Subject: Portable outboard motor for hire boats

Hello,

We supply boat-hire yards and fishing camps on lakes and estuaries. Their visitors need a small petrol outboard motor that one person can carry from the car, hang on the stern and steer by hand. We expect to sell 5,000 a year.

The rating is 3.7 kW (5 hp), since a licence is needed above that. Several lakes ban engines that burn oil with the petrol. The boats have transoms 381 mm high and 30 to 55 mm thick, which lean aft by 8 to 20 degrees. On all of them the top of the propeller's circle must run at least 40 mm below the hull.

Dry mass may not pass 27 kg, and the motor must stow in a locker 1,150 mm long. It needs at least 1 litre of fuel on board. A light person must be able to start it by hand, with a pull of no more than 220 N. The driver must be able to steer 30 degrees each way and go astern from the seat, and the engine must stop if he falls overboard.

Our waters are shallow and full of rocks. A strike in forward gear should cost at most a cheap part, changed afloat with simple hand tools. On the beach the motor must stay up by itself, with nothing hanging below the hull. It lives outdoors, in fresh and salt water.

The works cost should stay under 450 euros, bought parts included. Our maker is a light-alloy foundry with its own machine shop. It has no machine for cutting bevel gears, and it can't bore two parts while they are bolted together.

Please let us have your proposal.

Regards,
Marta Lind

## Design

## What the boats and rocks ask

At 5,000 rpm, 3.7 kW is 3,700 / 524 = 7.1 Nm. For thrust I take half the ideal static value of a 182 mm propeller disc (890 N), so 450 N. This acts 566 mm below the tilt bolt and sets the loads on the bracket. The hand loads are 150 N on the tiller and 240 N on the carrying handle.

## Choosing the layout

| Question | Chosen | Set aside |
|---|---|---|
| Engine | One four-stroke cylinder lying flat, vertical crankshaft | Two-stroke: burns oil. Upright cylinder: its level crankshaft needs another bevel pair. Two 70 cc cylinders: a second piston, rod and valve set, against the cost limit |
| Cooling | Pumped lake or sea water | Air: 3.7 kW of heat at a 40 K rise needs 80 litres a second through a cowl that must keep spray out. Water at a 30 K rise needs 1.8 litres a minute |
| Going astern | Two bevel gears and a sliding dog | Turning the whole motor round: saves a gear, but the driver must leave the seat |
| Rock strike | Leg kicks up, shear pin in the propeller | Leg latched in every gear: the brackets take the blow |

Bore 62 mm and stroke 46 mm give 139 cc. The rating then needs a mean effective pressure of 6.4 bar, which is modest.

## From crankshaft to propeller

The driveshaft runs straight down to a 13-tooth pinion between two 27-tooth gears. The propeller turns at 2,407 rpm with 14.7 Nm. Milled squares drive the shaft's ends, as they cost less than splines. The lower one is 6.94 mm across and sees about 110 MPa in torsion, allowing for its screw hole; the bar yields at 600 MPa in tension.

Both large gears turn all the time. A dog on the propeller shaft moves 4 mm either way to lock one of them. A stepped cam on the shift rod pushes it, and a spring returns it to forward.

A 4 mm brass pin drives the propeller's hub. In double shear at 5.5 mm radius, with brass at 230 MPa, it breaks at 2 × 12.6 × 230 × 5.5 = 32 Nm, about twice the working torque. An R clip, a nut, a washer and the propeller come off to change it. With the motor propped up, a 16 mm spanner and a pin punch do this afloat. A rubber cushion in the hub softens gear engagement.

## Hanging on, trimming and kicking up

Two hooked brackets carry M10 clamp screws. The pads close on 23 to 56 mm. Five trim holes, 4 degrees apart, keep the leg upright on transoms leaning 6 to 22 degrees.

Forward thrust presses the swivel bracket on the trim pin with 450 × 566 / 166 = 1,530 N. The two cheeks bear 12.5 mm inside the brackets, so the 7.9 mm pin bends at 195 MPa. The hardened 420 stainless bar yields at 600 MPa, so it carries that.

A latch hooks the pin in neutral and reverse, or the motor would climb out when going astern. In forward gear the shift rod lifts the latch, so a rock can swing the leg up. A prop holds the motor at about 65 degrees.

## Starting with one arm

A low extra rise on the inlet cam holds that valve just open until 55 degrees before top centre. It bleeds compression and costs a little low-speed torque. I estimate the pull at 185 N.

## Tiller, tank and salt

The grip ends 303 mm from a pivot 737 mm above the skeg's tip. Folded upright it stands at 1,040 mm, so the locker limits the arm to about 410 mm. Stops on the leg allow 35 degrees of steering each way. A lanyard switch stops the ignition.

The tank stands ahead of the engine. Its inside is about 65 × 98 × 183 mm, or 1.17 litres before draft and rounded corners take their share.

Outside castings are painted, exposed fasteners are stainless, and a zinc anode sits under the plate above the propeller. But A380 holds 3 to 4% copper and corrodes in salt water wherever its paint is chipped, so the outside die castings must change to a low-copper alloy such as A360.

## Who makes what at 5,000 a year

The cost limit favours pressure die casting for large thin shapes. The brackets and gearcase are gravity cast instead, because they need heat treatment to reach 185 MPa at yield, and gas trapped in pressure castings would blister.

| Pieces | Material and process | What it asks of the shape |
|---|---|---|
| Leg, bottom cowl, tiller arm, propeller, rocker cover, clamp pads and handles | A380, pressure die cast | Thin walls, draft, slides for bores |
| Clamp, swivel and tiller brackets, gearcase, carrier, block, pan, head, piston, rod | A356, gravity cast, machined | Draft, stock on seats |
| Crankshaft | 42CrMo4, forged, turned, ground | Draft on the webs |
| Liner, flywheel | Cast iron, turned | Thick, simple sections |
| Bevel gears, pinion | 16MnCr5, metal injection moulded, case hardened | Even sections; hubs and bores of the large gears ground |
| Dog, plunger, shift cam, piston pin, tappets | 16MnCr5, turned, case hardened | Turned forms; flats and steps milled on dog and cam |
| Timing gears, cam lobes, rockers | Sintered steel | One outline along the pressing |
| Driveshaft, propeller shaft | 420 stainless bar | Bar sizes, ground or turned seats |
| Latch, prop, pump wear plate | 304 sheet, stamped | Holes clear of edges |
| Water tube | Copper, bent | Bend radius twice the diameter |
| Top cowl; apron; carrying handle and pump cover | ASA; PP; PA6-GF30, injection moulded | Even walls, draft |
| Fuel tank | HDPE, blow moulded | Round corners |
| Impeller, seals, grip, plugs | Moulded rubber | Small undercuts only |

## Bought units

Carburettor, ignition, recoil starter, oil pump, thermostat, head gasket, valves, rings, bearings, lip seals and fasteners are bought. Their seats follow catalogue sizes.

## Putting it together

1. Close the swivel bracket and cap round the leg; add latch, prop and water tube.
2. Fit the bottom cowl, shift linkage and tank.
3. Build the engine: crankshaft, piston, camshaft, pan, head, then flywheel and starter. Bolt it down through the cowl.
4. Load the gearcase, add pump and propeller, raise it to the leg, and join the shift rods through the side port.
5. Add tiller, top cowl and clamp brackets.

## Verdicts and weak spots

| Target | Verdict |
|---|---|
| 3.7 kW | To be tested |
| No oil burnt with the petrol | Met: four-stroke with its own sump |
| Transom 30 to 55 mm thick, leaning 8 to 20 degrees | Met: 23 to 56 mm, 6 to 22 degrees |
| Propeller circle 40 mm below the hull | Met: 70 mm at the first trim hole, about 51 mm at the fifth |
| 27 kg dry | Met by calculation: 24 kg |
| 1,150 mm locker | Met: 1,040 mm with the tiller upright |
| 1 litre of fuel | Met: about 1.1 litres |
| 220 N starting pull | To be tested; estimate 185 N |
| Steering 30 degrees each way | Met: 35 degrees |
| Astern from the seat | Met by the shift lever |
| Stops if the driver falls overboard | Met by the lanyard switch |
| Rock strike costs a cheap part | Pin and kick-up provided; to be tested |
| Nothing below the hull when up | Met: skeg about 90 mm above the hull's bottom on the steepest transom |
| Outdoors, salt water | Missed so far: the outside die castings and the water tube must change metal, then be tested |
| 450 euros | Not costed: every piece and bought unit has to be priced before release; one cylinder, die castings, moulded gears and square drives serve it |

I accept these weak spots, except the swivel arms, starting in gear, the big end and the water tube, which stay open:

- Moulded bevel teeth are less exact than cut ones. Their contact needs checking on the first build, as do cam timing and the stops.
- Rod and cap are bored singly and located by two dowel sleeves, so the big end's roundness depends on both set-ups. Their tolerances have yet to be summed against the crank pin's 0.06 mm of play.
- At full steering lock I estimate up to 150 MPa at a corner of the swivel arms, against 185 MPa at yield. This needs a load test. Every tight turn repeats the load, so the arms must first be thickened there, but not inward, where the shift rod only just clears them, until I get no more than 90 MPa, about half of yield; that adds a little weight. So far this need is missed. Outward there are under 10 mm to the clamp brackets, and the tilt prop to starboard and the tilt latch to port turn in that gap, so the arms' section and both pivots have to be worked out together.
- The copper water tube is a risk near aluminium in salt water. Rubber holds it at both ends, but the water still carries copper from it into the aluminium block, which can pit. The tube must become stainless steel.
- There is no overheat alarm, only the tell-tale stream.
- Bolts alone locate the gearcase on the leg.
- The latch holds in neutral and reverse, so the leg can't kick up then.
- Nothing prevents starting in gear. The boat could leap forward and throw someone over the side, so the shift arm must work a lock that blocks the recoil starter outside neutral; this adds a little to the cost. So far this need is missed too. The starter sits about 190 mm above the arm's pivot and may be freed only in the middle one of the arm's three positions, so the linkage between them and a catch in the starter have to be worked out.

The model that follows still has the thinner swivel arms, outside die castings of A380, a copper water tube and no starter lock. None of this can wait: the motor isn't released until all four are put right and the big end's tolerances are summed.

design.py (build123d, millimetres) builds the pieces and their assembly, and ends with product, the parts list, where each made piece names the folder of its shop programs. Its other words: bodies: what moves as one, the first standing still; joins: how the copies of a body hold; joints: a tree, each at 0 in the pose drawn; stops: copies that meet at the end of a range; loops: pins that close a linkage; couples: gears, screws, belts and cables; followers: pushed along until they touch; springs: their two ends; cables: drawn only; order: each copy with the way it comes from, and how far; show: about six seconds of the product at work; stands: false if it is held, hung or bolted down; mounted: what a wall, door or bench holds; along: threaded on before the wire is fixed; pushed: stays until it is moved on; bends: pressed aside as the other moves; carries: the load of its use; yearly: how many are made in a year; spec: the ratings, loads, sizes and flows of such a product; tolerances: datums, sizes and fits that matter, by piece. Part 1 of 4:

FILE: design.py
"""Four-stroke outboard motor, 139 cc, 5 hp, short shaft. The bow lies toward -x, port toward -y."""
import math
from functools import cache
from typing import NamedTuple

from build123d import *


X, Y, Z = Vector(1, 0, 0), Vector(0, 1, 0), Vector(0, 0, 1)
CUT, SIDES = Mode.SUBTRACT, (-1, 1)
PITCH = {3: 0.5, 4: 0.7, 5: 0.8, 6: 1, 8: 1.25, 10: 1.5}


class Drilled(NamedTuple):
    """A hole from its mouth; depth is that of the drill's full diameter."""
    at: tuple
    along: Vector
    d: float
    depth: float
    thread: float = 0
    reamed: bool = False
    pitch: float = 0

    @property
    def core(self):
        if self.reamed and self.d > 13:
            return round((self.d - 0.1) // (25.4 / 64) * 25.4 / 64, 3)
        return round(self.d - (self.pitch if self.thread else 0.2 * self.reamed), 1)


def tapped(at, along, d, thread, pitch=0):
    pitch = pitch or PITCH[d]
    return Drilled(at, along, d, thread + 2 * pitch, thread, pitch=pitch)


def reamed(at, along, d, depth):
    return Drilled(at, along, d, depth + 0.6, reamed=True)


def tan(degrees):
    return math.tan(math.radians(degrees))


def polar(r, degrees):
    return r * math.cos(math.radians(degrees)), r * math.sin(math.radians(degrees))


def rect(u0, u1, v0, v1, r=0):
    return [(u0, v0, r), (u1, v0, r), (u1, v1, r), (u0, v1, r)]


def mirrored(half):
    return half + [(u, -v, *r) for u, v, *r in half[::-1] if v]


PROP_Z, JOINT_Z, TILT_Z, FLOOR_Z, CYLINDER_Z = 106, 228, 672, 718, 830
TILT_X, ROD_X, CAM_X, WATER_X = -142, -51, -41, 17
STEER, TILT_UP, TILLER_UP = 35, 68, 59

# Clamp brackets, about the tilt bolt, for transoms 30 to 55 thick
BRACKET_IN, BRACKET_OUT, CLAMP_Y, CLAMP_Z = 48, 72, 60, -68
HOOK = [(-19, -78, 3), (-23, 16, 22), (96, 10, 34), (135, -112, 10), (108, -138, 120), (55, -170, 9), (70, -24, 6), (3, -24, 12), (-2, -60), (-2, -78, 3)]
HOOK_POCKET = [(18, 8, 4), (92, 4, 28), (124, -104, 4), (68, -139, 4), (76, -18, 9), (18, -18, 4)]
HOOK_FLANGE = [(-2, -60), (3, -24, 12), (70, -24, 6), (58, -140), (65, -140), (78, -17, 13), (-3, -17, 18), (-8, -60)]
GRIP_RIBS = [(70, -38), (68, -56), (64.5, -92)]
TRIM_R, TRIM_FIRST, TRIM_STEP, TRIM_PIN_D = 166, 30, 4, 7.938
TRIM = [polar(TRIM_R, TRIM_FIRST + k * TRIM_STEP - 90) for k in range(5)]
TIE, PROP_STUD, TILT_LUG = (65, -153), (76, -40), polar(20, 297.5)
BRACKET_HOLES = [*(Drilled((x, -BRACKET_OUT, z), Y, 8.2, 36) for x, z in [(0, 0), TIE, *TRIM]),
                 tapped((-20, -CLAMP_Y, CLAMP_Z), X, 10, 22), Drilled((-10, -BRACKET_OUT, CLAMP_Z), Y, 4, 3)]
SCREW_LENGTH, SCREW_THREAD, SCREW_HEAD, SCREW_EYE, SCREW_FLAT, CLAMP_TRAVEL, PAD_D, PAD_T = 70, 49, (6.5, -51), 63, 53, 33, 36, 9
SCREW_HOLE = Drilled((0, 0, -SCREW_EYE), Y, 4, 8)
HANDLE_HOLE = Drilled((0, -6, 0), Y, 4.2, 7)

# Swivel bracket, about the top of its tube
TUBE_R, TUBE_LENGTH, JOURNAL_R, BUSH_R, BUSH_LENGTH, BUSH_FLANGE, BUSH_PLAY = 39, 284, 30, 33, 38, 3.5, 0.2
SWIVEL_BOLTS = [(s * y, z) for y, z in ((40, -8), (36, -144), (40, -241)) for s in SIDES]
SWIVEL_BOSS, ARM_DRAFT, STOP_Z = 26, 0.7, -85
ARM_TOP, ARM_UNDERSIDE = [(0, 0), (-45, 0), (-68, 9), (TILT_X, 12)], [(-158, -11, 1), (-124, -11.8, 10), (-106, -19.5, 20), (-68, -20.2, 8)]
ARM_WINDOW = mirrored([(-48.2, 0, 40), (-26, 33, 2), (-48, 33, 10), (-66, 25, 20), (-150, 27, 5)])
LATCH_PIVOT, PROP_PIVOT, LATCH_ANCHOR = (10, -133), (-55, -26), (5, -162)
LATCH_FREE, LATCH_LIFT = 7, 9  # in forward gear the shift rod lifts the latch off the trim pin, so that the leg kicks up over a rock
FRICTION_AT, FRICTION_Z = -40, -30
SWIVEL_HOLES = [*(tapped((0, y, z), -X, 6, 17) for y, z in SWIVEL_BOLTS), Drilled((TILT_X, -38, 0), Y, 8.2, 77),
                Drilled((PROP_PIVOT[0], TUBE_R, PROP_PIVOT[1]), -Y, 5.2, 8)]
CAP_HOLES = [*(Drilled((SWIVEL_BOSS, y, z), -X, 6.6, SWIVEL_BOSS + 1) for y, z in SWIVEL_BOLTS),
             tapped((LATCH_PIVOT[0], -42, LATCH_PIVOT[1]), Y, 5, 15), tapped((LATCH_ANCHOR[0], -37.5, LATCH_ANCHOR[1]), Y, 4, 9),
             tapped((TUBE_R, 0, -57), -X, 6, 8.5), tapped((*polar(TUBE_R, FRICTION_AT), FRICTION_Z), -Vector(polar(1, FRICTION_AT)), 6, 9)]
LATCH = [(-82, -8, 2), (-80, 4.5, 6), (-45, 6, 20), (0, 12, 4), (1, 24, 4), (11, 24, 4), (11, -34, 3), (1.8, -34, 2), (1.8, -11, 3), (-7.4, -11, 3), (-7.4, -34, 2), (-14, -34, 3),
         (-15, -10, 3), (-26, -10, 3), (-32, -38, 4), (-50.5, -38, 4), (-46, -6.75, 4), (-74.5, -6.75, 3), (-72.8, -16.2, 1.2)]  # the hook's face is square to the pivot
LATCH_EYE, LATCH_T, PROP_T = (-40, -29), 4.76, 3.04
PIVOT_HOLE, BAIL_SEAT = (0, 0, 8.2), Drilled((*LATCH_EYE, 0), Z, 4.1, 6)
BAIL_D, BAIL_R, BAIL_BEND, BAIL_SWEEP, BAIL_END = 4, 41.3, 6, 42, (LATCH_PIVOT[0] + LATCH_EYE[0], -55, 0)  # it follows the shift rod round as the motor steers
BAIL_TURN = math.degrees(math.acos((BAIL_BEND - BAIL_END[0]) / (BAIL_R + BAIL_BEND)))
BAIL_STRAIGHT, BAIL_EYE = polar(BAIL_R + BAIL_BEND, -BAIL_TURN)[1] - BAIL_END[1], Drilled((BAIL_END[0] + BAIL_D / 2, -50.9, 0), -X, 1.5, 5)
LIFTER, LIFTER_T, LIFTER_TOP = (-8.05, 11, -6.35, 6.35), 8, -157.55
LIFTER_HOLES = [Drilled((0, 0, 0), -Z, 5.1, LIFTER_T + 1), tapped((LIFTER[0], 0, -LIFTER_T / 2), X, 4, 8)]
TILT_PROP = [(-9, 9, 9), (9, 9, 9), (9, -6, 8), (4.5, -14, 12), (4.5, -92, 10), (9, -100, 4), (9, -111, 1.5), (5.2, -111, 1.5), (5.2, -104, 3), (-5.7, -104, 1.5), (-5.7, -8, 3), (-9, -4, 4)]

# Leg, about its joint with the gearcase; a row of the flare is height, tail outside, tail inside
FLARE = [(16, 125, 116), (28, 101, 93), (42, 78, 72), (57, 60, 55), (73, 49, 45), (89, 44, 40), (105, 41, 37), (121, 39, 35), (137, 38, 33.8), (154, 37.5, 33)]
FLARE_NOSE, FLARE_TAIL, FLARE_HALF, FLARE_TOP = -69, 128, 35, 153
LEG_TOP, SPLASH_Z, PORT = FLOOR_Z - 1 - JOINT_Z, 69, (-33, 90)
COLLARS = (TILT_Z - TUBE_LENGTH - BUSH_FLANGE - 0.7 - JOINT_Z, TILT_Z + BUSH_FLANGE + 0.05 - JOINT_Z)
TRAY = mirrored([(-42, 40, 38), (159, 32, 26)])
LEG_FLANGE = mirrored([(-45, 30, 14), (-32, 66, 10), (82, 66, 10), (160, 32, 20)])
MOUNTS = [(x, s * 57) for x in (-20, 70) for s in SIDES]
CASE_BOLTS, SOFT_GASKET = (-69.5, 112), 1.2  # rubber gaskets are squeezed to 1
DRAIN_AT, DRAIN_WAY, IDLE_RELIEF = (29, -49), 17, Drilled((159, -10, LEG_TOP - 11), -X, 6, 6)  # the relief lets the exhaust out above water
LEG_HOLES = [*(tapped((x, 0, 0), Z, 6, 13) for x in CASE_BOLTS), *(Drilled((x, y, LEG_TOP), -Z, 9, 7) for x, y in MOUNTS), Drilled((ROD_X, 0, FLARE_TOP), -Z, 10, 5),
             Drilled((*DRAIN_AT, LEG_TOP), -Z, DRAIN_WAY, 7), IDLE_RELIEF]

# Gearcase, about the gears' apex
CASE_TOP, CASE_FACE, CASE_BORE, TORPEDO_R, PLATE_Z = JOINT_Z - PROP_Z, 27, 56, 32, 104
BEARING_X, CARRIER_BOLT, INTAKE_X, INTAKE_Z, INTAKE_PITCH, ANODE_X = 19, 36, -23, 47, 7.5, 46
SKEG = [(-106, 1, 23, 2), (-83, -20, 23, 3), (-50, -43, 23, 4.5), (-15, -56, 23, 7.5)]
PLATE_END = 168
PLATE = mirrored([(-77, 8, 8), (-52, 40, 40), (110, 40, 80), (PLATE_END, 26, 8)])
PUMP_BOLTS = [(a * 26.5, b * 19) for a in SIDES for b in SIDES]
CASE_TOP_HOLES = [*(tapped((x, y, CASE_TOP), -Z, 6, 12) for x, y in PUMP_BOLTS), *(Drilled((x, 0, CASE_TOP), -Z, 6.6, 24) for x in CASE_BOLTS),
                  reamed((0, 0, CASE_TOP), -Z, 16, 99), reamed((CAM_X, 0, CASE_TOP), -Z, 16, 7)]
CASE_AFT_HOLES = [*(tapped((CASE_FACE, 0, s * CARRIER_BOLT), -X, 6, 13) for s in SIDES), Drilled((-BEARING_X - 13, 0, 0), -X, 12, 7)]
OIL_SCREWS = [tapped((0, 32, -20), -Y, 6, 15), tapped((8, 17, 70), -Y, 6, 12)]  # drain and level: the oil stands over the pinion's bush
CASE_JIG_HOLES = [reamed((CAM_X, 0, 45), -Z, 12, 67), tapped((ANODE_X, 0, PLATE_Z - 2.8), Z, 6, 11), Drilled((19, -12, 56), Y, 4, 24), *OIL_SCREWS,
                  *(Drilled((INTAKE_X + 2, -12, INTAKE_Z + k * INTAKE_PITCH), Y, 4, 25) for k in (1, 5))]
CARRIER_END, SPIGOT_D, GEAR_SEAT = 49, CASE_BORE - 0.04, 41.98  # N7 for a 6004 bearing
CARRIER_HOLES = [Drilled((CASE_FACE + 5, 0, s * CARRIER_BOLT), -X, 6.6, 6) for s in SIDES]

# Bevel gears, dog clutch, shafts and the propeller's pitch
BEVEL_MODULE, PINION_TEETH, GEAR_TEETH, GEAR_BORE, GEAR_HUB, SQUARE = 1.75, 13, 27, 14, 20.012, 8
PINION_TOE, PINION_BACK, GEAR_FLOOR, DOG_TRAVEL, DOG_TANG, DOG_HALF = 16.2, 24.6, 14.5, 4, 8, 10.4
PINION_HUB, PINION_FLOOR, PINION_SQUARE = (15, 26.8), 19.5, 7  # the square drives only where the rim is 3 thick
SHAFT_D, SHAFT_TAIL, SHAFT_FRONT, SHAFT_THREAD, SHAFT_END, SHAFT_BORE_END, SHEAR_X = 11.97, 10.97, -31.5, 91.5, 104, 30, 54.5
SHAFT_HOLES = [reamed((5.5, 0, SHEAR_X), -X, 4, 12), Drilled((5, 0, 100.3), -X, 2, 11)]
DOG_BORE, DOG_D, DOG_STEP, SLOT_LENGTH, SLOT_WIDTH = 16, 24, 3.5, 2 * DOG_TRAVEL + 0.4, 4.3
SHAFT_BORE = Drilled((0, 0, SHAFT_FRONT), Z, 7, SHAFT_BORE_END - SHAFT_FRONT)
DOG_HOLE, PLUNGER_HOLE = reamed((0, -12, 0), Y, 4, 25), reamed((0, -3.45, 0), Y, 4, 8)
PLUNGER_TIP, PLUNGER_END, PLUNGER_R = -40, 5, 3.45
SHIFT_STEP, CAM_R, CAM_TOP = 9, 5.97, 40
CAM_STEPS = [(-3, -3), (-3, 1.5), (1, 1.5 + DOG_TRAVEL / tan(30)), (1, 1.5 + SHIFT_STEP), (5, 1.5 + SHIFT_STEP + DOG_TRAVEL / tan(30)), (5, 24)]
PROP_PITCH, HUB_FRONT, HUB_BACK, HUB_D, PROP_PHASE = 178, 50, 92, 36, 186
HUB_POCKET, HUB_BORE = (27, 37.6), Drilled((HUB_FRONT + 37.6, 0, 0), X, 14, 6)
SLEEVE = [(5.5, 52), (12.7, 52), (12.7, 59), (8, 59), (8, 87.6), (6.9, 87.6), (6.9, HUB_BACK + 0.2), (5.5, HUB_BACK + 0.2)]
SLEEVE_SLOT, CUSHION = (4.763, 5), [(8, 60), (13, 60), (14, 62), (14, 85), (13, 87), (8, 87)]  # the rubber takes the shock of engaging gear
BLADE = [(14, 19, 11, 71), (22, 29, 8, 71), (35, 48, 6, 71), (50, 61, 4.6, 72), (65, 60, 3.8, 74), (78, 48, 3.2, 76.5), (87, 29, 2.8, 78), (91, 12, 2.4, 79)]
DRIVE_BAR, DRIVE_SEAT, DRIVE_TOP, DRIVE_SHOULDER, DRIVE_RUNOUT, DRIVE_POINT = 12.7, 12.01, 637, 27.4, 621.5, 2.5
DRIVE_GROUND = [(SHAFT_D, DRIVE_SHOULDER - 2, CASE_TOP - 17), (DRIVE_SEAT, CASE_TOP - 17, CASE_TOP), (SHAFT_D, DRIVE_TOP - 30, DRIVE_RUNOUT)]  # journal, bearing seat, track of the exhaust seal
PINION_SCREW = tapped((0, 0, PINION_FLOOR), Z, 4, 8)

# Water pump and shift linkage
WEAR_T, IMPELLER_H, CUP_R, CUP_OFFSET, PUMP_FLANGE, CUP_T, CUP_KEY = 1.21, 14, 23, 1, 4, 0.61, (0, 15)
IMPELLER_HUB, IMPELLER_KEY, KEYWAY = (12.8, 19.05), 8.2, 3.1
PUMP_PLAN = rect(-32, 32, -27.5, 27.5, 8)
IMPELLER_PIN = reamed((DRIVE_BAR / 2, 0, CASE_TOP + 8), -X, 3, 6.5)
PUMP_HOLES = [Drilled((x, y, PUMP_FLANGE), -Z, 6.6, 5) for x, y in PUMP_BOLTS]
WATER_D, WATER_BEND, WATER_RUN_Z, JACKET_X, EXHAUST_D = 7.938, 16, 699, 110, 19.05
COUPLER_Z, COUPLER, ROD_D, ROD_BEND, LEVER_D, LEVER_BEND = 314, (-5, 15.637, -10, 5.875), 5, 8, 7.938, 14
COUPLER_HOLES = [tapped((0, 0, 9), -Z, 5, 11), Drilled((CAM_X - ROD_X, 0, 9), -Z, 5.1, 20), tapped((CAM_X - ROD_X, -10, 0), Y, 5, 10.5)]
SHIFT_SHAFT, SHIFT_ARM = (-81, 23), 30
SHIFT_TURN = math.degrees(math.atan(SHIFT_STEP / SHIFT_ARM))
DETENT_R, ARM_FACE, ARM_T, ARM_END = 14.5, 10, 4, 24
SHIFT_ARM_HOLES = [reamed((0, ARM_FACE, 0), Y, 8, 16), Drilled((0, 19, 7), -Z, 3, 15)]

# Engine at firing top dead centre, about the crossing of crankshaft and cylinder
BORE, STROKE, ROD_LENGTH, CROWN, DECK, GASKET_T = 62, 46, 78, 21.5, 123, 0.9
THROW, SPLIT, ROOF, SUMP_FLOOR = STROKE / 2, -50, 48, FLOOR_Z + 3 - CYLINDER_Z
LINER_D, LINER_LENGTH, JACKET, WATER_SEAT = 68, 73, (38, 44), (13, 5)
CAMSHAFT, TIMING_MODULE, TIMING_TEETH, TIMING_Z, TIMING_WIDTH, CRANK_GEAR_BORE, CAM_BORE = (40, 52.5), 2, 22, -63, 10, 26, 14
CAM_BASE, VALVE_LIFT, CAM_NOSE, CAM_FLANK, LOBE_ANGLE, LOBE_BORE, LOBE_WIDTH = 12, 5, 4, 60, 127.5, 15, 9
EASY_START = (9, 3.45, -72)  # a low rise on the inlet lobe holds its valve just open until 55 degrees before top centre, to ease the pull on the rope
MESH = math.degrees(math.atan2(CAMSHAFT[1], CAMSHAFT[0]))
VALVE_Y, VALVE_Z, VALVE_TIP, ROCKER, PLUG_Y = 6, 14.5, 76, (82, 29.25), -22
MAIN_SEATS, PAN_BORES = [(51.98, 36, 15), (36, 36, 25), (40, 54, 7)], [(25, 50), (34, 16), (40, 14)]  # for a 6205 bearing and 25 x 40 lip seals
CRANKCASE = [(-74, -58, 54), (63.5, -58, 45), (63.5, 74, 12), (-37, 74, 30), (-74, 35, 40)]
PAN = [(-74, -58, 54), (89, -58, 30), (89, 102, 48), (-10, 102, 40), (-74, 35, 40)]
SUMP = [(-34, -48, 16), (10, -48, 8), (18, -56, 8), (40, -56, 8), (48, -48, 8), (84, -48, 16), (84, 48, 16), (-34, 48, 16)]
SHELF, SHELF_Z = [(-12, 36, 4), (58, 36, 4), (58, 62, 6), (46, 72, 6), (14, 72, 6), (14, 97, 8), (-7, 97, 8)], -84
PAN_BOLTS, PAN_DOWELS = [(-70, -46), (-55, 71), (10, -69), (90, -54.5), (100, 54), (45, 113)], [(40, -68), (-8, 108)]
OIL_WAY, BREATHER = (54, -28), (20, 54, 28)  # mist goes to the rockers and on to the breather; oil runs back
HEAD_BOLTS = [(a * 37, b * 37) for a in SIDES for b in SIDES]
STARTER_FEET, IGNITION_FEET, FILLER, THERMOSTAT = [*PAN_BOLTS[:2], (78, -30)], [(68, 44), (79, 14)], (2, 91.5), (108, 0)
JACKET_ANODE, TELL_TALE = (Drilled((113, y, ROOF), -Z, d, 13.5, 13.1, pitch=1) for y, d in ((20, 8), (-20, 6)))
# The pump under the camshaft feeds a groove in the lower main bearing, and from there the crank pin; what the big end throws off oils the rest
OIL_PAD, OIL_PORT_R, OIL_GROOVE, GALLERY_Z, GALLERY_LENGTH, OIL_LEVELS = -92, 15.5, (28, -77, 3), -77, 86, (-62, -70)
GALLERY = MESH + math.degrees(math.asin(OIL_PORT_R / math.hypot(*CAMSHAFT)))
PUMP_SCREW_AT, DELIVERY, SUCTION = ([Vector(*CAMSHAFT, OIL_PAD) + Vector(polar(OIL_PORT_R, GALLERY + a)) for a in angles] for angles in ((0, 180), (90,), (270,)))
OIL_PUMP_HOLES = [*(tapped(tuple(p), Z, 5, 11.5) for p in PUMP_SCREW_AT), Drilled(tuple(DELIVERY[0]), Z, 5, GALLERY_Z - OIL_PAD), Drilled(tuple(SUCTION[0]), Z, 5, 9)]
PAN_JIG_HOLES = [Drilled((*polar(GALLERY_LENGTH, GALLERY), GALLERY_Z), -Vector(polar(1, GALLERY)), 8, GALLERY_LENGTH - 11.5),
                 Drilled((-15.4, 0, SUMP_FLOOR + 15.2), Vector(-1, 0, 1).normalized(), 3, 7)]  # the second drains the room over the seal
BLOCK_BASE_HOLES = [*(tapped((x, y, SPLIT), Z, 6, 12) for x, y in PAN_BOLTS), *(reamed((x, y, SPLIT), Z, 6, 7) for x, y in PAN_DOWELS),
                    reamed((*CAMSHAFT, 36), Z, 14, 14), Drilled((JACKET_X, 0, SPLIT), Z, 8.5, 7), tapped((*FILLER, SPLIT), Z, 12, 17, 1.5)]
BLOCK_DECK_HOLES = [*(tapped((DECK, y, z), -X, 8, 23) for y, z in HEAD_BOLTS), *(reamed((DECK, CAMSHAFT[1], s * VALVE_Z), -X, 9, 64) for s in SIDES), Drilled((DECK, *OIL_WAY), -X, 7, 61)]
BLOCK_TOP_HOLES = [*(tapped((x, y, ROOF), -Z, 6, 12) for x, y in STARTER_FEET), *(tapped((x, y, ROOF), -Z, 5, 8) for x, y in IGNITION_FEET),
                   JACKET_ANODE, TELL_TALE, tapped((*THERMOSTAT, 60), -Z, 14, 13, 1.5)]
PAN_TOP_HOLES = [*(Drilled((x, y, SPLIT), -Z, 6.6, 11) for x, y in PAN_BOLTS), *(reamed((x, y, SPLIT), -Z, 6, 6) for x, y in PAN_DOWELS), reamed((*CAMSHAFT, TIMING_Z), -Z, 14, 31)]
DRAIN = tapped((*DRAIN_AT, SUMP_FLOOR + 1), Z, 8, 11.5)
PAN_BASE_HOLES = [*(tapped((x, y, SUMP_FLOOR), Z, 8, 19) for x, y in MOUNTS), DRAIN, *OIL_PUMP_HOLES]
HEAD_T, HEAD_TOP, PORT_X, CHAMBER, VALVE_SEAT, PLUG_WELL, PLUG_SEAT = 44, 48.5, 20, (60, 5), (26, 4), 22, 18  # for an M10 x 1 spark plug of 12.7 reach
HEAD_PLAN = mirrored([(-48, 50, 11), (68, 50, 11), (68, 14, 6), (79, 7, 5)])
COVER_BOLTS = [(-16, -24), (-16, 24), (71, 0)]
COVER_PLAN, COVER_FLANGE = rect(-10, 63, -48, 48, 8), mirrored([(-10.5, 14, 3), (-23, 18, 4), (-23, 30, 4), (-10.5, 35, 3), (-10.5, 48.5, 8), (64, 48.5, 8), (64, 13, 3), (77.5, 6, 4)])
HEAD_DECK_HOLES = [*(Drilled((0, y, z), X, 9, HEAD_T + 1) for y, z in HEAD_BOLTS), *(Drilled((0, CAMSHAFT[1], s * VALVE_Z), X, 7, HEAD_T + 1) for s in SIDES),
                   *(h for s in SIDES for h in (Drilled((0, VALVE_Y, s * VALVE_Z), X, 21, 22), reamed((0, VALVE_Y, s * VALVE_Z), X, 10, HEAD_T + 1))), tapped((0, PLUG_Y, 0), X, 10, 21, 1),
                   Drilled((0, *OIL_WAY), X, 7, HEAD_T + 1), Drilled((0, VALVE_Y, -40.6), X, 2.5, 13)]  # the last lets water in round the exhaust liner

HEAD_TOP_HOLES = [Drilled((PORT_X, VALVE_Y, HEAD_TOP), -Z, 18, 35), *(tapped((PORT_X, VALVE_Y + s * 19, HEAD_TOP), -Z, 6, 12) for s in SIDES), tapped((*BREATHER[:2], HEAD_TOP), -Z, 8, 17, 1)]
HEAD_JIG_HOLES = [reamed((PORT_X, VALVE_Y, -50), Z, 15.8, 35.4), reamed((PORT_X, VALVE_Y, -50), Z, 19, 11), reamed((*ROCKER, 30), -Z, 8, 61),
                  *(tapped((HEAD_T, y, z), -X, 6, 12) for y, z in COVER_BOLTS), Drilled((HEAD_T, *BREATHER[1:]), -X, 7, 29), tapped((ROCKER[0] + 8, ROCKER[1], 0), -X, 4, 6.2)]
COVER_HOLES = [Drilled((5, y, z), -X, 6.6, 6) for y, z in COVER_BOLTS]
ROCKER_SCREW = tapped((7, VALVE_Y - ROCKER[1], 0), -X, 5, 10)

ROD_WIDTH, ROD_BOLT_Y, CAP_T, PISTON_SKIRT = 21, 20.5, 11, -13
CRANK_PIN, PIN_HALF, BIG_BORE, PIN_BORE, CLIP_GROOVE, MAIN_SEAT = 29.94, 11, 30, 16, (17, 1.1), 25.012
ROD_BOLT_HOLES, SMALL_END_HOLE = [tapped((0, s * ROD_BOLT_Y, 0), X, 6, 22) for s in SIDES], Drilled((ROD_LENGTH + 12.5, 0, 0), -X, 3, 6)
ROD_DOWEL_HOLES, CAP_DOWEL_HOLES = ([reamed((0, s * ROD_BOLT_Y, 0), way, 8, 4.2) for s in SIDES] for way in (X, -X))
CAP_BOLT_HOLES = [Drilled((0, s * ROD_BOLT_Y, 0), -X, 6.2, CAP_T + 1) for s in SIDES]
RING_GROOVES = [(16.2, 1.3), (12.9, 1.3), (9.2, 2.15)]
CRANK_FOOT, CRANK_TOP, TAPER = -104, 104, [(12.3, 61), (9.6, 88)]
FLYWHEEL_R, FLYWHEEL_Z, FLYWHEEL_KEYWAY, MAGNET_X, MAGNET_HALF = 72, (62, 89), 13.5, 62, 25
FLYWHEEL_BORE = [(TAPER[0][0] - (z - TAPER[0][1]) / 10, z) for z in FLYWHEEL_Z]  # taper 1 in 5
FLYWHEEL_KEY, MAGNET_SCREWS, MAGNET_GRIP = reamed((11.2, 0, 72), -X, 3, 6), [tapped((MAGNET_X, s * 14, 75), -X, 4, 9.5) for s in SIDES], 3.5
TIMING_KEYS = [reamed((*polar(d / 2, a), z), -Vector(polar(1, a)), 3, 4.5) for d, a, z in (
    (CRANK_GEAR_BORE, MESH + 180, TIMING_Z + 5), (CAM_BORE, MESH, TIMING_Z + 5), *((LOBE_BORE, s * LOBE_ANGLE, s * VALVE_Z) for s in SIDES))]

# Cowls, about the underside of the floor
WALL, RIM, STRIP_H, SKIRT, TOP_RIM, CREASE_Z, CROWN_R, FACET_Z, FACET_SLOPE = 3, 78, 17, 3, 88, 192, 340, 27, 11
TUB_SIDE = [(-260, 0), (160, 0, 10), (214, 35, 10), (275, 47), (275, 130), (-260, 130)]
COWL_ROOF = [(-200, 215), (-152, 259, 60), (-79, 293, 18), (-56, 280, 50), (92, 268, 500), (196, 243, 40), (250, 190)]
FILLER_AT, FILLER_LEAN, ROPE = (-121, 273), 24, (48, 206)
COWL_PIN_Z, KEEPER_Z, LATCH_PIN, GATE_POCKET = 110, 116, (263, 58), 1
TANK, TANK_SEAT, STRAP_X, STRAP_Y = (-159, -88, -70, 34), 63, (-129, -107), (-48, 20)
TILLER_PIVOT, TILLER_Y, TILLER_END = (-93, 19), -170, 107
TILLER_BOLTS, HANDLE_SCREWS = [(-134, -72), (-80, -78)], [(x, s * 53.5) for x in (187, 207) for s in SIDES]
CARRY_TOP, APRON_HALF, APRON_SIDE = 9, 84, [(-80, 1), (-80, -30), (84, -30, 3), (90, -18, 3), (152, -18, 4), (157, 1)]
APRON_SCREWS, RETURN_AT = [(x, s * 74) for x in (10, 100) for s in SIDES], (128, -14)
DETENT_AT, NIPPLE_SEAT = (SHIFT_SHAFT[0], ARM_FACE + ARM_T / 2), 9
AIR_INLETS = [(x, s * 63, 16) for x in (122, 143) for s in SIDES]  # behind the apron
EXHAUST_AT = (DECK + GASKET_T + PORT_X, VALVE_Y)
SIDE_PLUG = Drilled((139, -122.6, 43), Vector(-0.17, 1, 0.25).normalized(), 22, 6)
CABLE_HOLE = Drilled((TILLER_PIVOT[0], -116.8, TILLER_PIVOT[1] - 1), Vector(0.06, 0.82, 0.57).normalized(), 14, 6)  # in line with the tiller's pivot
COCK_HOLE, TELL_TALE_OUT = Drilled((-42, 133.42, 58), Vector(0, -1, 0.13).normalized(), 16.5, 6), tapped((120, -89, 0), Z, 6, 11)
EXHAUST_SEAL = reamed((0, 0, 0), Z, 22, 7.5)
STOP_SWITCH = tapped((-180, 0, 41), Vector(1, 0, 0.05).normalized(), 12, 7.5, 1)
COWL_PIN = Drilled((-194.8, 0, COWL_PIN_Z), Vector(1, 0, -0.19).normalized(), 5.2, 5)
LANYARD_EYE = tapped((-191.5, 0, 69), Vector(2, 0, 1).normalized(), 4, 6)
ROPE_AT, ROPE_WAY, ROPE_WINDOW, NOSE_X = (-175.4, *ROPE), Vector(-1, 0.086, 0.19).normalized(), rect(-32, 32, -14, 14, 12), -163  # the handle slips through the window as the cowl comes off
TUB_THREADS = [*(tapped((x, y, 0), Z, 8, 14) for x, y in TILLER_BOLTS), *(tapped((x, y, CARRY_TOP), Z, 5, 9.6) for x, y in HANDLE_SCREWS)]
TUB_HOLES = [*TUB_THREADS, *(Drilled((x, y, 0), Z, 9, 4) for x, y in MOUNTS), *(Drilled((x, y, 0), Z, 3.3, 4) for x, y in APRON_SCREWS),
             *(Drilled((x, y, 0), Z, d, 4) for x, y, d in ((*DRAIN_AT, DRAIN_WAY), (ROD_X, 0, 7), (JACKET_X, 0, 9), (*EXHAUST_AT, 19.5), *AIR_INLETS)), tapped((*RETURN_AT, 0), Z, 8, 11, 1),
             Drilled((SHIFT_SHAFT[0], 127, SHIFT_SHAFT[1]), -Y, 8.2, 14), Drilled((SHIFT_SHAFT[0], 31, SHIFT_SHAFT[1]), -Y, 8.2, 8), tapped((*DETENT_AT, 0), Z, 6, 9),
             Drilled((-181, 0, COWL_PIN_Z - 3), X, 7, 6), reamed((LATCH_PIN[0], -4, LATCH_PIN[1]), Y, 5, 8), *(Drilled((x, y, 0), Z, 10, 4) for x in STRAP_X for y in STRAP_Y),
             SIDE_PLUG, CABLE_HOLE, STOP_SWITCH, LANYARD_EYE, COCK_HOLE, TELL_TALE_OUT, EXHAUST_SEAL]
TILLER_BRACKET_HOLES = [Drilled((x, y, 0), -Z, 9, 10) for x, y in TILLER_BOLTS]
SPIGOT_FOOT, SPIGOT_END, PIVOT_SEAT, PIVOT_BORE = 20.5, 37.4, (TILLER_PIVOT[0], TILLER_Y + 22, TILLER_PIVOT[1]), (28, 15)
THROTTLE_D, THROTTLE_TUBE, THROTTLE_TURN, FRICTION_S, THROTTLE_STOP_S, GRIP_SCREW_S, GRIP_END, GRIP_BORE = 25.4, (-7, 292), 70, 72, 92, 188, 303, 24.8
DRUM_R, DRUM_S, PIVOT_SCREW_S, TILLER_WASHER = 11.75, 0, 8.2, (5.3, 32, 1.9)  # the throttle wire winds on the drum, 14 in all, and leaves through the pivot
WIRE_WAY, SHEATH_DEPTH = -Vector(polar(1, math.degrees(math.acos(DRUM_R / SPIGOT_END)))), 18
PIVOT_SCREWS = [tapped((0, SPIGOT_END, s * PIVOT_SCREW_S), -Y, 5, 15.5) for s in SIDES]
TILLER_HOLES = [tapped((18, 0, FRICTION_S), -X, 5, 7), tapped((0, 19.2, THROTTLE_STOP_S), -Y, 4, 8.5), *PIVOT_SCREWS,
                Drilled(tuple(Vector(0, SPIGOT_END, DRUM_S) - WIRE_WAY * SHEATH_DEPTH / WIRE_WAY.Y), WIRE_WAY, 2.5, 6)]
THROTTLE_HOLES = [tapped((0, -THROTTLE_D / 2, GRIP_SCREW_S), Y, 4, 5), Drilled((*polar(THROTTLE_D / 2, 200), DRUM_S), -Vector(polar(1, 200)), 3, 4)]


# Features. An outline is a list of corners (u, v) or (u, v, radius)

def side(y):
    return Plane((0, y, 0), X, -Y)


def level(z):
    return Plane.XY.offset(z)


def across(x):
    return Plane.YZ.offset(x)


def outline(points, inset=0):
    spots = [Vector(*p[:2]) for p in points]
    way = math.copysign(1, sum(a.cross(b).Z for a, b in zip(spots, spots[1:] + spots[:1])))
    corners, edges = [], []
    for before, p, after, given in zip(spots[-1:] + spots, spots, spots[1:] + spots[:1], points):
        a, b = (p - before).normalized(), (after - p).normalized()
        turn = math.atan2(a.cross(b).Z, a.dot(b))
        p += Z.cross(a + b) * (way * inset / (1 + a.dot(b)))
        reach = any(given[2:]) * max(given[-1] - inset * math.copysign(1, way * turn), 0.2) * abs(math.tan(turn / 2))
        corners.append((p - a * reach, a, p + b * reach))
    for (start, a, end), (following, *_) in zip(corners, corners[1:] + corners[:1]):
        edges += [Edge.make_tangent_arc(start, a, end)] if (end - start).length > 1e-6 else []
        edges += [Edge.make_line(end, following)] if (following - end).length > 1e-6 else []
    return Wire(edges)


def prism(plane, points, depth, draft=0, inset=0):
    """An extrusion that narrows by its draft as it leaves the plane."""
    return Solid.make_loft([plane * outline(points, inset), plane.offset(depth) * outline(points, inset + abs(depth) * tan(draft))], ruled=True)


def pad(plane, points, depth, draft=0, inset=0, mode=Mode.ADD):
    add(prism(plane, points, depth, draft, inset), mode=mode)


def silhouette(points, inset=0):
    """A side view, drawn right across."""
    return prism(side(200), points, 400, inset=inset)


def ridge(z0, z1, draft):
    """The room between two faces that close in toward port and starboard, as a die parted on the centre plane needs."""
    drop = 70 * tan(draft)
    return prism(across(-300), [(0, z0), (70, z0 + drop), (70, z1 - drop), (0, z1), (-70, z1 - drop), (-70, z0 + drop)], 600)


def web(x, y, r):
    """A round-ended outline from a boss in toward the origin."""
    a, c = Vector(x, y).normalized() * r, Vector(x, y)
    return [(*tuple(c + a * k + Z.cross(a) * s)[:2], r - 0.5) for k, s in ((1, 1), (-2, 1), (-2, -1), (1, -1))]


def spun(profile, at=(0, 0, 0), along=Z, inset=0):
    return Plane(at, z_dir=along) * Solid.revolve(Plane.XZ * Face(outline(profile, inset)), 360, Axis.Z)


def turned(profile, at=(0, 0, 0), along=Z, mode=Mode.ADD):
    add(spun(profile, at, along), mode=mode)


def cone(at, along, d, length, draft=0):
    return spun([(0, 0), (d / 2, 0), (d / 2 - length * tan(draft), length), (0, length)], at, along)


def peg(at, along, d, length, draft=0, mode=Mode.ADD):
    add(cone(at, along, d, length, draft), mode=mode)


def drill(holes):
    cutters = []
    for h in holes:
        r, wide = h.core / 2, h.thread or h.depth * h.reamed
        mouth = [(h.d / 2, -1), (h.d / 2, wide), (r, wide)] if wide else [(r, -1)]
        cutters.append(spun([*dict.fromkeys([(0, -1), *mouth, (r, h.depth), (0, h.depth + 0.6 * r)])], h.at, h.along))
    for cutter in cutters:
        add(cutter, mode=CUT)


def loop(points):
    return Wire([Edge.make_spline(points, periodic=True, parameters=list(range(len(points) + 1)))])


def oval(count, front=2, rear=2):
    """Points round a unit oval: 2 is a circle, 4 nearly a square."""
    for k in range(count):
        c, s = polar(1, 90 + 360 * k / count)
        n = rear if c > 0 else front
        yield tuple(v / (abs(c) ** n + abs(s) ** n) ** (1 / n) for v in (c, s))


def section_at(z, front, rear, half, widest=None, fullness=(2, 2), dent=lambda x: 0, count=24):
    """A level section of a flowing body; dent draws its sides in by so much at each x."""
    middle, length, points = (front + rear) / 2, (rear - front) / 2, []
    widest = middle if widest is None else widest
    for u, v in oval(count, *fullness):
        x = widest + u * length + u * u * (middle - widest)
        points.append((x, v * (half - dent(x)), z))
    return loop(points)


def ease(v, start, end):
    t = min(max((v - start) / (end - start), 0), 1)
    return t * t * (3 - 2 * t)


def tooth_gap(module, teeth, shift=0, backlash=0.1):
    """The gap between two involute teeth: x across it, y outward from the pitch circle."""
    pitch = module * teeth / 2
    base, root, tip = polar(pitch, 20)[0], pitch - (1.25 - shift) * module, pitch + (1.05 + shift) * module
    involute = lambda r: math.tan(a := math.acos(min(base / r, 1))) - a
    half = lambda r: (module * (math.pi / 4 - shift * tan(20)) + backlash / 2) / pitch - involute(pitch) + involute(r)
    low, edges = max(base, root + 0.2 * module), []
    flanks = [[Vector(s * r * math.sin(half(r)), r * math.cos(half(r)) - pitch) for r in (root, low, (low + tip) / 2, tip)] for s in SIDES]
    for f in flanks:
        edges += [Edge.make_line(*f[:2]), Edge.make_three_point_arc(*f[1:]), Edge.make_line(f[3], f[3] + Y * module)]
    return Wire([*edges, Edge.make_line(flanks[0][0], flanks[1][0]), Edge.make_line(*(f[3] + Y * module for f in flanks))])


def bevel_gap(teeth, mate, shift):
    """One gap of a straight bevel gear whose apex is the origin."""
    heel = Vector(teeth, 0, mate) * (BEVEL_MODULE / 2)
    gap = Plane(heel, -Y, heel) * tooth_gap(BEVEL_MODULE, teeth * math.hypot(teeth, mate) / mate, shift, 0.2)
    return Solid.make_loft([gap.transform_geometry(Matrix([[f, 0, 0, 0], [0, f, 0, 0], [0, 0, f, 0]])) for f in (0.6, 1.15)], ruled=True)


def flat(points, thickness, holes=(), windows=()):
    """A piece of sheet; holes are (u, v, diameter)."""
    with BuildPart() as sheet:
        with BuildSketch():
            add(Face(outline(points), [outline(w) for w in windows]))
            for u, v, d in holes:
                with Locations((u, v)):
                    Circle(d / 2, mode=CUT)
        extrude(amount=thickness, dir=Z)
    return sheet.part


def bent(points, d, radius, bore=0):
    """Rod or tube through corners."""
    with BuildPart() as rod:
        with BuildLine():
            FilletPolyline(*points, radius=radius)
        with BuildSketch(Plane(points[0], z_dir=Vector(points[1]) - points[0])):
            Circle(d / 2)
            if bore:
                Circle(bore / 2, mode=CUT)
        sweep()
    return rod.part


def revolved(profile, holes=()):
    with BuildPart() as piece:
        turned(profile)
        drill(holes)
    return piece.part


def sleeve(bore, outside, length):
    return revolved(rect(bore / 2, outside / 2, 0, length))


def machined(blank, holes):
    with BuildPart() as piece:
        add(blank)
        drill(holes)
    return piece.part


# Clamp

@cache
def bracket_casting():
    with BuildPart() as bracket:
        pad(side(-BRACKET_OUT), HOOK, BRACKET_IN - BRACKET_OUT, 1.5)
        pad(side(-BRACKET_OUT), HOOK_FLANGE, 6, 8)
        pad(side(-BRACKET_IN), HOOK_POCKET, 19, 3, mode=CUT)
        for x, z in GRIP_RIBS:
            peg((x, -BRACKET_OUT, z), Y, 6, BRACKET_OUT - BRACKET_IN, 2)
        peg((0, -BRACKET_IN, 0), Y, 22, 9, 3)
        pad(side(-BRACKET_IN), web(*TILT_LUG, 5.3), -8.5, 2)
        peg((TILT_LUG[0], -BRACKET_IN, TILT_LUG[1]), Y, 9, 17, 2)
        peg((PROP_STUD[0], 4 - BRACKET_OUT, PROP_STUD[1]), Y, 12, 29, 2)
    return bracket.part


@cache
def make_port_bracket():
    return machined(bracket_casting(), BRACKET_HOLES)


def make_starboard_bracket():
    return make_port_bracket().mirror(Plane.XZ)


SCREW_PROFILE = [(0, 5.9), (4.2, 5.9), (4.2, 4.3), (3, 4.3), (3, 0), (5, 0), (5, -SCREW_THREAD), (4.5, -SCREW_THREAD), (4.5, SCREW_HEAD[1]),
                 SCREW_HEAD, (SCREW_HEAD[0], -SCREW_LENGTH), (0, -SCREW_LENGTH)]


def make_clamp_screw(profile=SCREW_PROFILE):
    with BuildPart() as screw:
        turned(profile)
        pad(side(0), rect(-8, 8, -SCREW_LENGTH - 1, -SCREW_FLAT), 8, mode=CUT)
        drill([SCREW_HOLE])
    return screw.part


def make_clamp_pad():
    return revolved([(3.2, 0), (6.5, 0), (8.5, 3, 3), (PAD_D / 2, PAD_T - 3), (PAD_D / 2, PAD_T), (14, PAD_T), (12.5, 7.6, 2), (6.5, 6.2, 1), (6, 4, 1), (3.3, 4)])


def handle_casting():
    with BuildPart() as handle:
        pad(side(0), [(-9.5, 9.5, 9.5), (9.5, 9.5, 9.5), (9.5, -57, 3), (-9.5, -57, 3)], 6, 2)
        peg((0, 0, -46), -Y, 10, 6, -3, CUT)
    return handle.part


def make_clamp_handle():
    return machined(handle_casting(), [HANDLE_HOLE])


SPACER = (9.5, 12.7, 2 * BRACKET_IN)


def make_spacer():
    return sleeve(*SPACER)


TRIM_PIN_PATH = [(0, -BRACKET_OUT - 7, 0), (0, BRACKET_OUT + 11, 0), (0, BRACKET_OUT + 11, -32)]
TRIM_PIN_BEND, TRIM_PIN_HOLE = 12, Drilled((0, -BRACKET_OUT - 1.5, 4), -Z, 2, 9)


def make_trim_pin():
    return machined(bent(TRIM_PIN_PATH, TRIM_PIN_D, TRIM_PIN_BEND), [TRIM_PIN_HOLE])


# Swivel bracket

def swivel_half(way):
    """Half of the tube with its bolt bosses, on the side that way points to."""
    with BuildPart() as half:
        turned([(0, 0), (TUBE_R, 0), (TUBE_R, -152), (37.5, -154), (37.5, -182), (42, -187), (42, -278), (44, -281), (44, -TUBE_LENGTH), (0, -TUBE_LENGTH)])
        split(bisect_by=Plane.YZ, keep=Keep.TOP if way.X > 0 else Keep.BOTTOM)
        for y, z in SWIVEL_BOLTS:
            if abs(y) > TUBE_R:
                pad(across(0), rect(min(y * 0.6, y * 1.18), max(y * 0.6, y * 1.18), z - 7.5, z + 7.5, 7), way.X * SWIVEL_BOSS, 1.5)
        pad(across(0), rect(-42, 42, -151.5, -124, 5), way.X * SWIVEL_BOSS, 1)
    return half.part


def swivel_bore():
    turned([(0, 1), (BUSH_R, 1), (BUSH_R, -132), (31.5, -136), (31.5, -152), (BUSH_R, -156), (BUSH_R, -187), (36, -192), (36, -226), (BUSH_R, -231), (BUSH_R, -TUBE_LENGTH - 1), (0, -TUBE_LENGTH - 1)], mode=CUT)


def bush_keys(way):
    for z in (0, -TUBE_LENGTH):
        pad(across(way.X * (BUSH_R - 1)), rect(-1.8, 1.8, z - 6.5, z + 6.5), way.X * 3.5, 3, mode=CUT)


def arm_window():
    return prism(level(13), ARM_WINDOW, -36, 1.5)


@cache
def swivel_casting():
    seat = Vector(TILT_X + TRIM[0][0], TRIM[0][1]) + Vector(polar(TRIM_PIN_D / 2 + 0.01, TRIM_FIRST))
    edge = [tuple(seat + Vector(polar(k, TRIM_FIRST - 90)))[:2] for k in (-24, 10)]
    with BuildPart() as bracket:
        pad(across(0), rect(-TUBE_R, TUBE_R, -160, 20), -165, ARM_DRAFT)
        add(silhouette([*ARM_TOP, (-158, 10, 9), *ARM_UNDERSIDE, (*edge[0], 10), (*edge[1], 2), (0, -152)]), mode=Mode.INTERSECT)
        pad(across(0), rect(-32, 32, -170, -22.4), -80, -ARM_DRAFT, mode=CUT)  # its roof keeps the prop's nut from turning
        add(swivel_half(-X))
        swivel_bore()
        bush_keys(-X)
        add(cone((0, 0, STOP_Z - 20), Z, 71.2, 40) & prism(across(0), rect(-22.6, 22.6, STOP_Z - 18, STOP_Z + 18, 2), -40, 1), mode=CUT)  # the steering stops
    return bracket.part


def make_swivel_bracket():
    return machined(swivel_casting() - arm_window(), SWIVEL_HOLES)


@cache
def cap_casting():
    with BuildPart() as cap:
        add(swivel_half(X))
        swivel_bore()
        bush_keys(X)
    return cap.part


def make_swivel_cap():
    return machined(cap_casting(), CAP_HOLES)


def make_steering_bush():
    with BuildPart() as bush:
        turned([(JOURNAL_R + BUSH_PLAY, BUSH_FLANGE), (42, BUSH_FLANGE), (41.9, 0), (BUSH_R - 0.1, 0), (BUSH_R - 0.43, 1 - BUSH_LENGTH), (JOURNAL_R + BUSH_PLAY + 0.36, 1 - BUSH_LENGTH)])
        pad(level(BUSH_FLANGE), rect(0.3, 50, -50, 50), -50, 0.6, mode=Mode.INTERSECT)
        pad(level(0), rect(BUSH_R - 1, BUSH_R + 2.3, -1.5, 1.5), -6, 1)  # key
    return bush.part


def make_tilt_latch():
    return machined(flat(LATCH, LATCH_T, [PIVOT_HOLE]), [BAIL_SEAT])


def make_latch_bail():
    with BuildPart() as bail:
        with BuildLine():
            straight = Line(BAIL_END, Vector(BAIL_END) + Y * BAIL_STRAIGHT)
            knee = JernArc(straight @ 1, Y, BAIL_BEND, BAIL_TURN)
            JernArc(knee @ 1, knee % 1, BAIL_R, -BAIL_TURN - BAIL_SWEEP)
        with BuildSketch(Plane(BAIL_END, z_dir=Y)):
            Circle(BAIL_D / 2)
        sweep()
        drill([BAIL_EYE])
    return bail.part

def make_latch_lifter():
    return machined(prism(level(0), rect(*LIFTER), -LIFTER_T), LIFTER_HOLES)


def make_tilt_prop():
    # Holds the motor up on a stud of the starboard bracket
    return flat(TILT_PROP, PROP_T, [PIVOT_HOLE])


LATCH_BUSH, PROP_BUSH = ([(2.6, 0), (4, 0), (4, t + 0.5), (9, t + 0.5), (9, t + 2.46), (2.6, t + 2.46)] for t in (LATCH_T, PROP_T))


def make_latch_bush():
    return revolved(LATCH_BUSH)


def make_prop_bush():
    return revolved(PROP_BUSH)

# Leg

def flare(inside=False):
    def at(z, tail):
        return section_at(z, FLARE_NOSE + inside * (5.5 + z * tan(0.8)), tail, FLARE_HALF - z / 200 - inside * (3.2 + z / 120), -8)
    rows = [at(z, tails[inside]) for z, *tails in FLARE]
    return Solid.make_loft([at(-1 * inside, FLARE_TAIL - inside * 4.5), rows[0]], ruled=True) + Solid.make_loft(rows)


def access_port():
    return cone((PORT[0], -FLARE_HALF - 2, PORT[1]), Y, 29, 24, 1.5)


@cache
def leg_casting():
    low, high = COLLARS
    with BuildPart() as leg:
        add(flare() & ridge(-10, FLARE_TOP, 1))
        turned([(0, 150), (36, 150), (43, 151), (43, low - 0.5), (JOURNAL_R, low), (JOURNAL_R, high), (44, high + 0.5), (44, high + 6), (38, high + 7), (38, 466), (0, 466)])
        add(prism(level(SPLASH_Z - 3), mirrored([(-84, 16, 16), (-50, 46, 40), (14, 46, 30), (47, 12, 12)]), 6) & ridge(SPLASH_Z - 2.3, SPLASH_Z + 2.3, 1.2))
        peg((PORT[0], -10, PORT[1]), -Y, 38, FLARE_HALF - 10, 2)
        turned([(0, 0), (7, 0), (7, 21, 3), (0, 23)], (CASE_BOLTS[0], 0, 0))
        for y in SIDES:
            pad(side(0), rect(-35, -29, TILT_Z - JOINT_Z + STOP_Z - 14.5, TILT_Z - JOINT_Z + STOP_Z + 14.5), y * 2.5)  # steering stop
        add(prism(level(455), TRAY, LEG_TOP - 455) & ridge(461, 520, 1.5))
        add(prism(level(480), LEG_FLANGE, LEG_TOP - 480) & ridge(LEG_TOP - 6, 520, 1))
        for y in SIDES:
            pad(side(0), [(156, 470), (175, 473, 4), (177, LEG_TOP - 1, 3), (156, LEG_TOP - 1)], y * 3)
        add((flare(True) & prism(level(-2), rect(-80, 140, -50, 50), 152)) - cone((CASE_BOLTS[1], 0, -1), Z, 12.5, 30, -2), mode=CUT)
        turned([(0, 140), (26.2, 140), (24, 300), (26.2, high + 4), (34, high + 5), (34.6, 470), (0, 470)], mode=CUT)
        pad(level(LEG_TOP), TRAY, 465.5 - LEG_TOP, 2, 3.2, CUT)
    return leg.part


def make_leg():
    return machined(leg_casting() - access_port(), LEG_HOLES)


def plug(head, hole):
    """A rubber plug whose bead snaps behind a wall of 3."""
    r = hole / 2
    return revolved([(0, 3.5), (head / 2 - 3, 2.8, 4), (head / 2, 1), (head / 2, 0), (r, 0), (r, -3.2), (r + 0.5, -4), (r - 0.6, -7), (r - 3, -7), (r - 3.3, 0.5), (0, 0.5)])


def make_access_plug():
    return plug(37, 29)


def make_side_plug():
    return plug(29, SIDE_PLUG.d)


EXHAUST_GASKET_HOLES = [*((x, y, 9) for x, y in MOUNTS), (0, 0, 14), (JACKET_X, 0, WATER_D - 0.3), (*EXHAUST_AT, EXHAUST_D - 0.6), (*RETURN_AT, 9), (*DRAIN_AT, DRAIN_WAY)]


def make_exhaust_gasket():
    return flat(LEG_FLANGE, SOFT_GASKET, EXHAUST_GASKET_HOLES)


WATER_FOOT = JOINT_Z + WEAR_T + IMPELLER_H + 4
WATER_PATH = [(WATER_X, 0, 0), (WATER_X, 0, WATER_RUN_Z - WATER_FOOT), (JACKET_X, 0, WATER_RUN_Z - WATER_FOOT), (JACKET_X, 0, CYLINDER_Z + SPLIT + 5 - WATER_FOOT)]
WATER_WALL, EXHAUST_FOOT, EXHAUST_PIPE, EXHAUST_LINER = 0.8, 704, (EXHAUST_D, 0.9, 83.5), (15.875, 0.5, 99)  # diameter, wall, length


def make_water_tube():
    return bent(WATER_PATH, WATER_D, WATER_BEND, WATER_D - 2 * WATER_WALL)


def mitred_tube(d, wall, length):
    # The point of its mitre stands just over the leg's tray, so it can't drop out of the head
    with BuildPart() as pipe:
        turned(rect(d / 2 - wall, d / 2, -d, length))
        split(bisect_by=Plane((0, 0, 0), z_dir=X + Z))
    return pipe.part


def make_exhaust_pipe():
    return mitred_tube(*EXHAUST_PIPE)


def make_exhaust_liner():
    # Water runs down between liner and pipe, and meets the gas only in the leg
    return mitred_tube(*EXHAUST_LINER)


# Gearcase

def case_cores():
    """Shift rod, water and driveshaft passages, cored from above."""
    return [cone((CAM_X, 0, CASE_TOP + 1), -Z, 15.2, 78, 0.9), cone((INTAKE_X, 0, CASE_TOP + 1), -Z, 11.5, 72, 1), cone((0, 0, CASE_TOP + 1), -Z, 21, 80, 1.5)]


@cache
def gearcase_casting(stock=0):
    top, face = CASE_TOP + stock, CASE_FACE + stock
    with BuildPart() as case:
        turned([(0, -58), (TORPEDO_R, -58, 28), (TORPEDO_R, face), (0, face)], along=X)
        add(Solid.make_loft([section_at(z, -57.5, 25, 15, -18, (2.2, 2.3)) for z in (5, PLATE_Z)], ruled=True))
        add(Solid.make_loft([section_at(*row, fullness=(2.4, 2.4)) for row in SKEG]))
        add(prism(level(PLATE_Z - 3), PLATE, 6) & ridge(PLATE_Z - 2.8, PLATE_Z + 2.8, 1.3))
        add(Solid.make_loft([section_at(z, FLARE_NOSE, FLARE_TAIL + (CASE_TOP - z) / 7, FLARE_HALF, -8) for z in (PLATE_Z, top)], ruled=True))
        peg((CASE_BOLTS[0], 0, PLATE_Z), Z, 14, top - PLATE_Z)
        for s in SIDES:
            turned([(0, 8), (7, 12, 4), (7, face), (0, face)], (0, 0, s * CARRIER_BOLT), X)
            pad(side(0), [(86, PLATE_Z), (106, 70, 3), (122, 90, 6), (123, PLATE_Z)], s * 11, 2)  # exhaust outlet
            for k in range(6):
                pad(side(s * 12), rect(-42, 0, INTAKE_Z + k * INTAKE_PITCH - 2, INTAKE_Z + k * INTAKE_PITCH + 2, 1.9), -s * 4, -10, mode=CUT)
        for h in OIL_SCREWS:
            peg(h.at, -Y, 13.6, h.thread + 2, -2)
        add(case_cores(), mode=CUT)
        pad(level(top), mirrored([(57, 17, 4), (104, 8, 4)]), PLATE_Z + 2 - top, 3, mode=CUT)
        pad(level(top), rect(94, 106, -6.5, 6.5, 3), 93 - top, 2, mode=CUT)
    return case.part


CASE_SEATS = [(CASE_BORE, CASE_FACE + BEARING_X), (GEAR_SEAT, CASE_FACE + BEARING_X + 12), (34, CASE_FACE + BEARING_X + 13)]
SHAFT_SEAT, OUTLET, OUTLET_BORE = (28, 16), (CASE_BOLTS[1], 0, CASE_TOP - 9), (15, 44)  # for a sealed and greased 6001 bearing, and a lip seal


def make_gearcase():
    with BuildPart() as case:
        add(gearcase_casting())
        for d, depth in CASE_SEATS:
            peg((CASE_FACE, 0, 0), -X, d, depth, mode=CUT)
        peg((0, 0, CASE_TOP), -Z, *SHAFT_SEAT, mode=CUT)
        peg(OUTLET, -Z, *OUTLET_BORE, mode=CUT)
        drill(CASE_TOP_HOLES + CASE_AFT_HOLES + CASE_JIG_HOLES)
    return case.part


def carrier_casting(stock=0):
    with BuildPart() as carrier:
        pad(across(CASE_FACE - stock), mirrored([(-31, 14, 22), (-6, 43.5, 6), (6, 43.5, 6), (31, 14, 22)]), 5 + stock, 2)
        turned([(0, CASE_FACE), (24.5, CASE_FACE), (24, 42, 1.5), (19.2, 42, 1), (19, CARRIER_END), (0, CARRIER_END)], along=X)
        peg((CASE_FACE, 0, 0), -X, SPIGOT_D + 3 * stock, CASE_FACE - BEARING_X + stock, 2 * bool(stock))
    return carrier.part


CARRIER_BORE = [(GEAR_SEAT / 2, BEARING_X), (GEAR_SEAT / 2, BEARING_X + 12), (17, BEARING_X + 12), (17, BEARING_X + 13), (8, BEARING_X + 13), (8, 42)]
CARRIER_GROOVE = (21.7, 24.35, 52.9)


def make_bearing_carrier():
    a, b, d = CARRIER_GROOVE
    with BuildPart() as carrier:
        add(carrier_casting())
        turned([(0, BEARING_X), *CARRIER_BORE, (11, 42), (11, CARRIER_END), (0, CARRIER_END)], along=X, mode=CUT)
        turned(rect(d / 2, 30, a, b), along=X, mode=CUT)
        drill(CARRIER_HOLES)
    return carrier.part


def make_anode():
    with BuildPart() as anode:
        pad(level(0), rect(-10, 18, -11, 11, 5), -11, 8)
        add(silhouette([(-12, 1), (-12, -11), (0, -11), (20, -4), (20, 1)]), mode=Mode.INTERSECT)
        turned([(0, 0), (3.3, 0), (3.4, -3.5), (6.2, -3.5), (6.5, -12), (0, -12)], mode=CUT)
    return anode.part
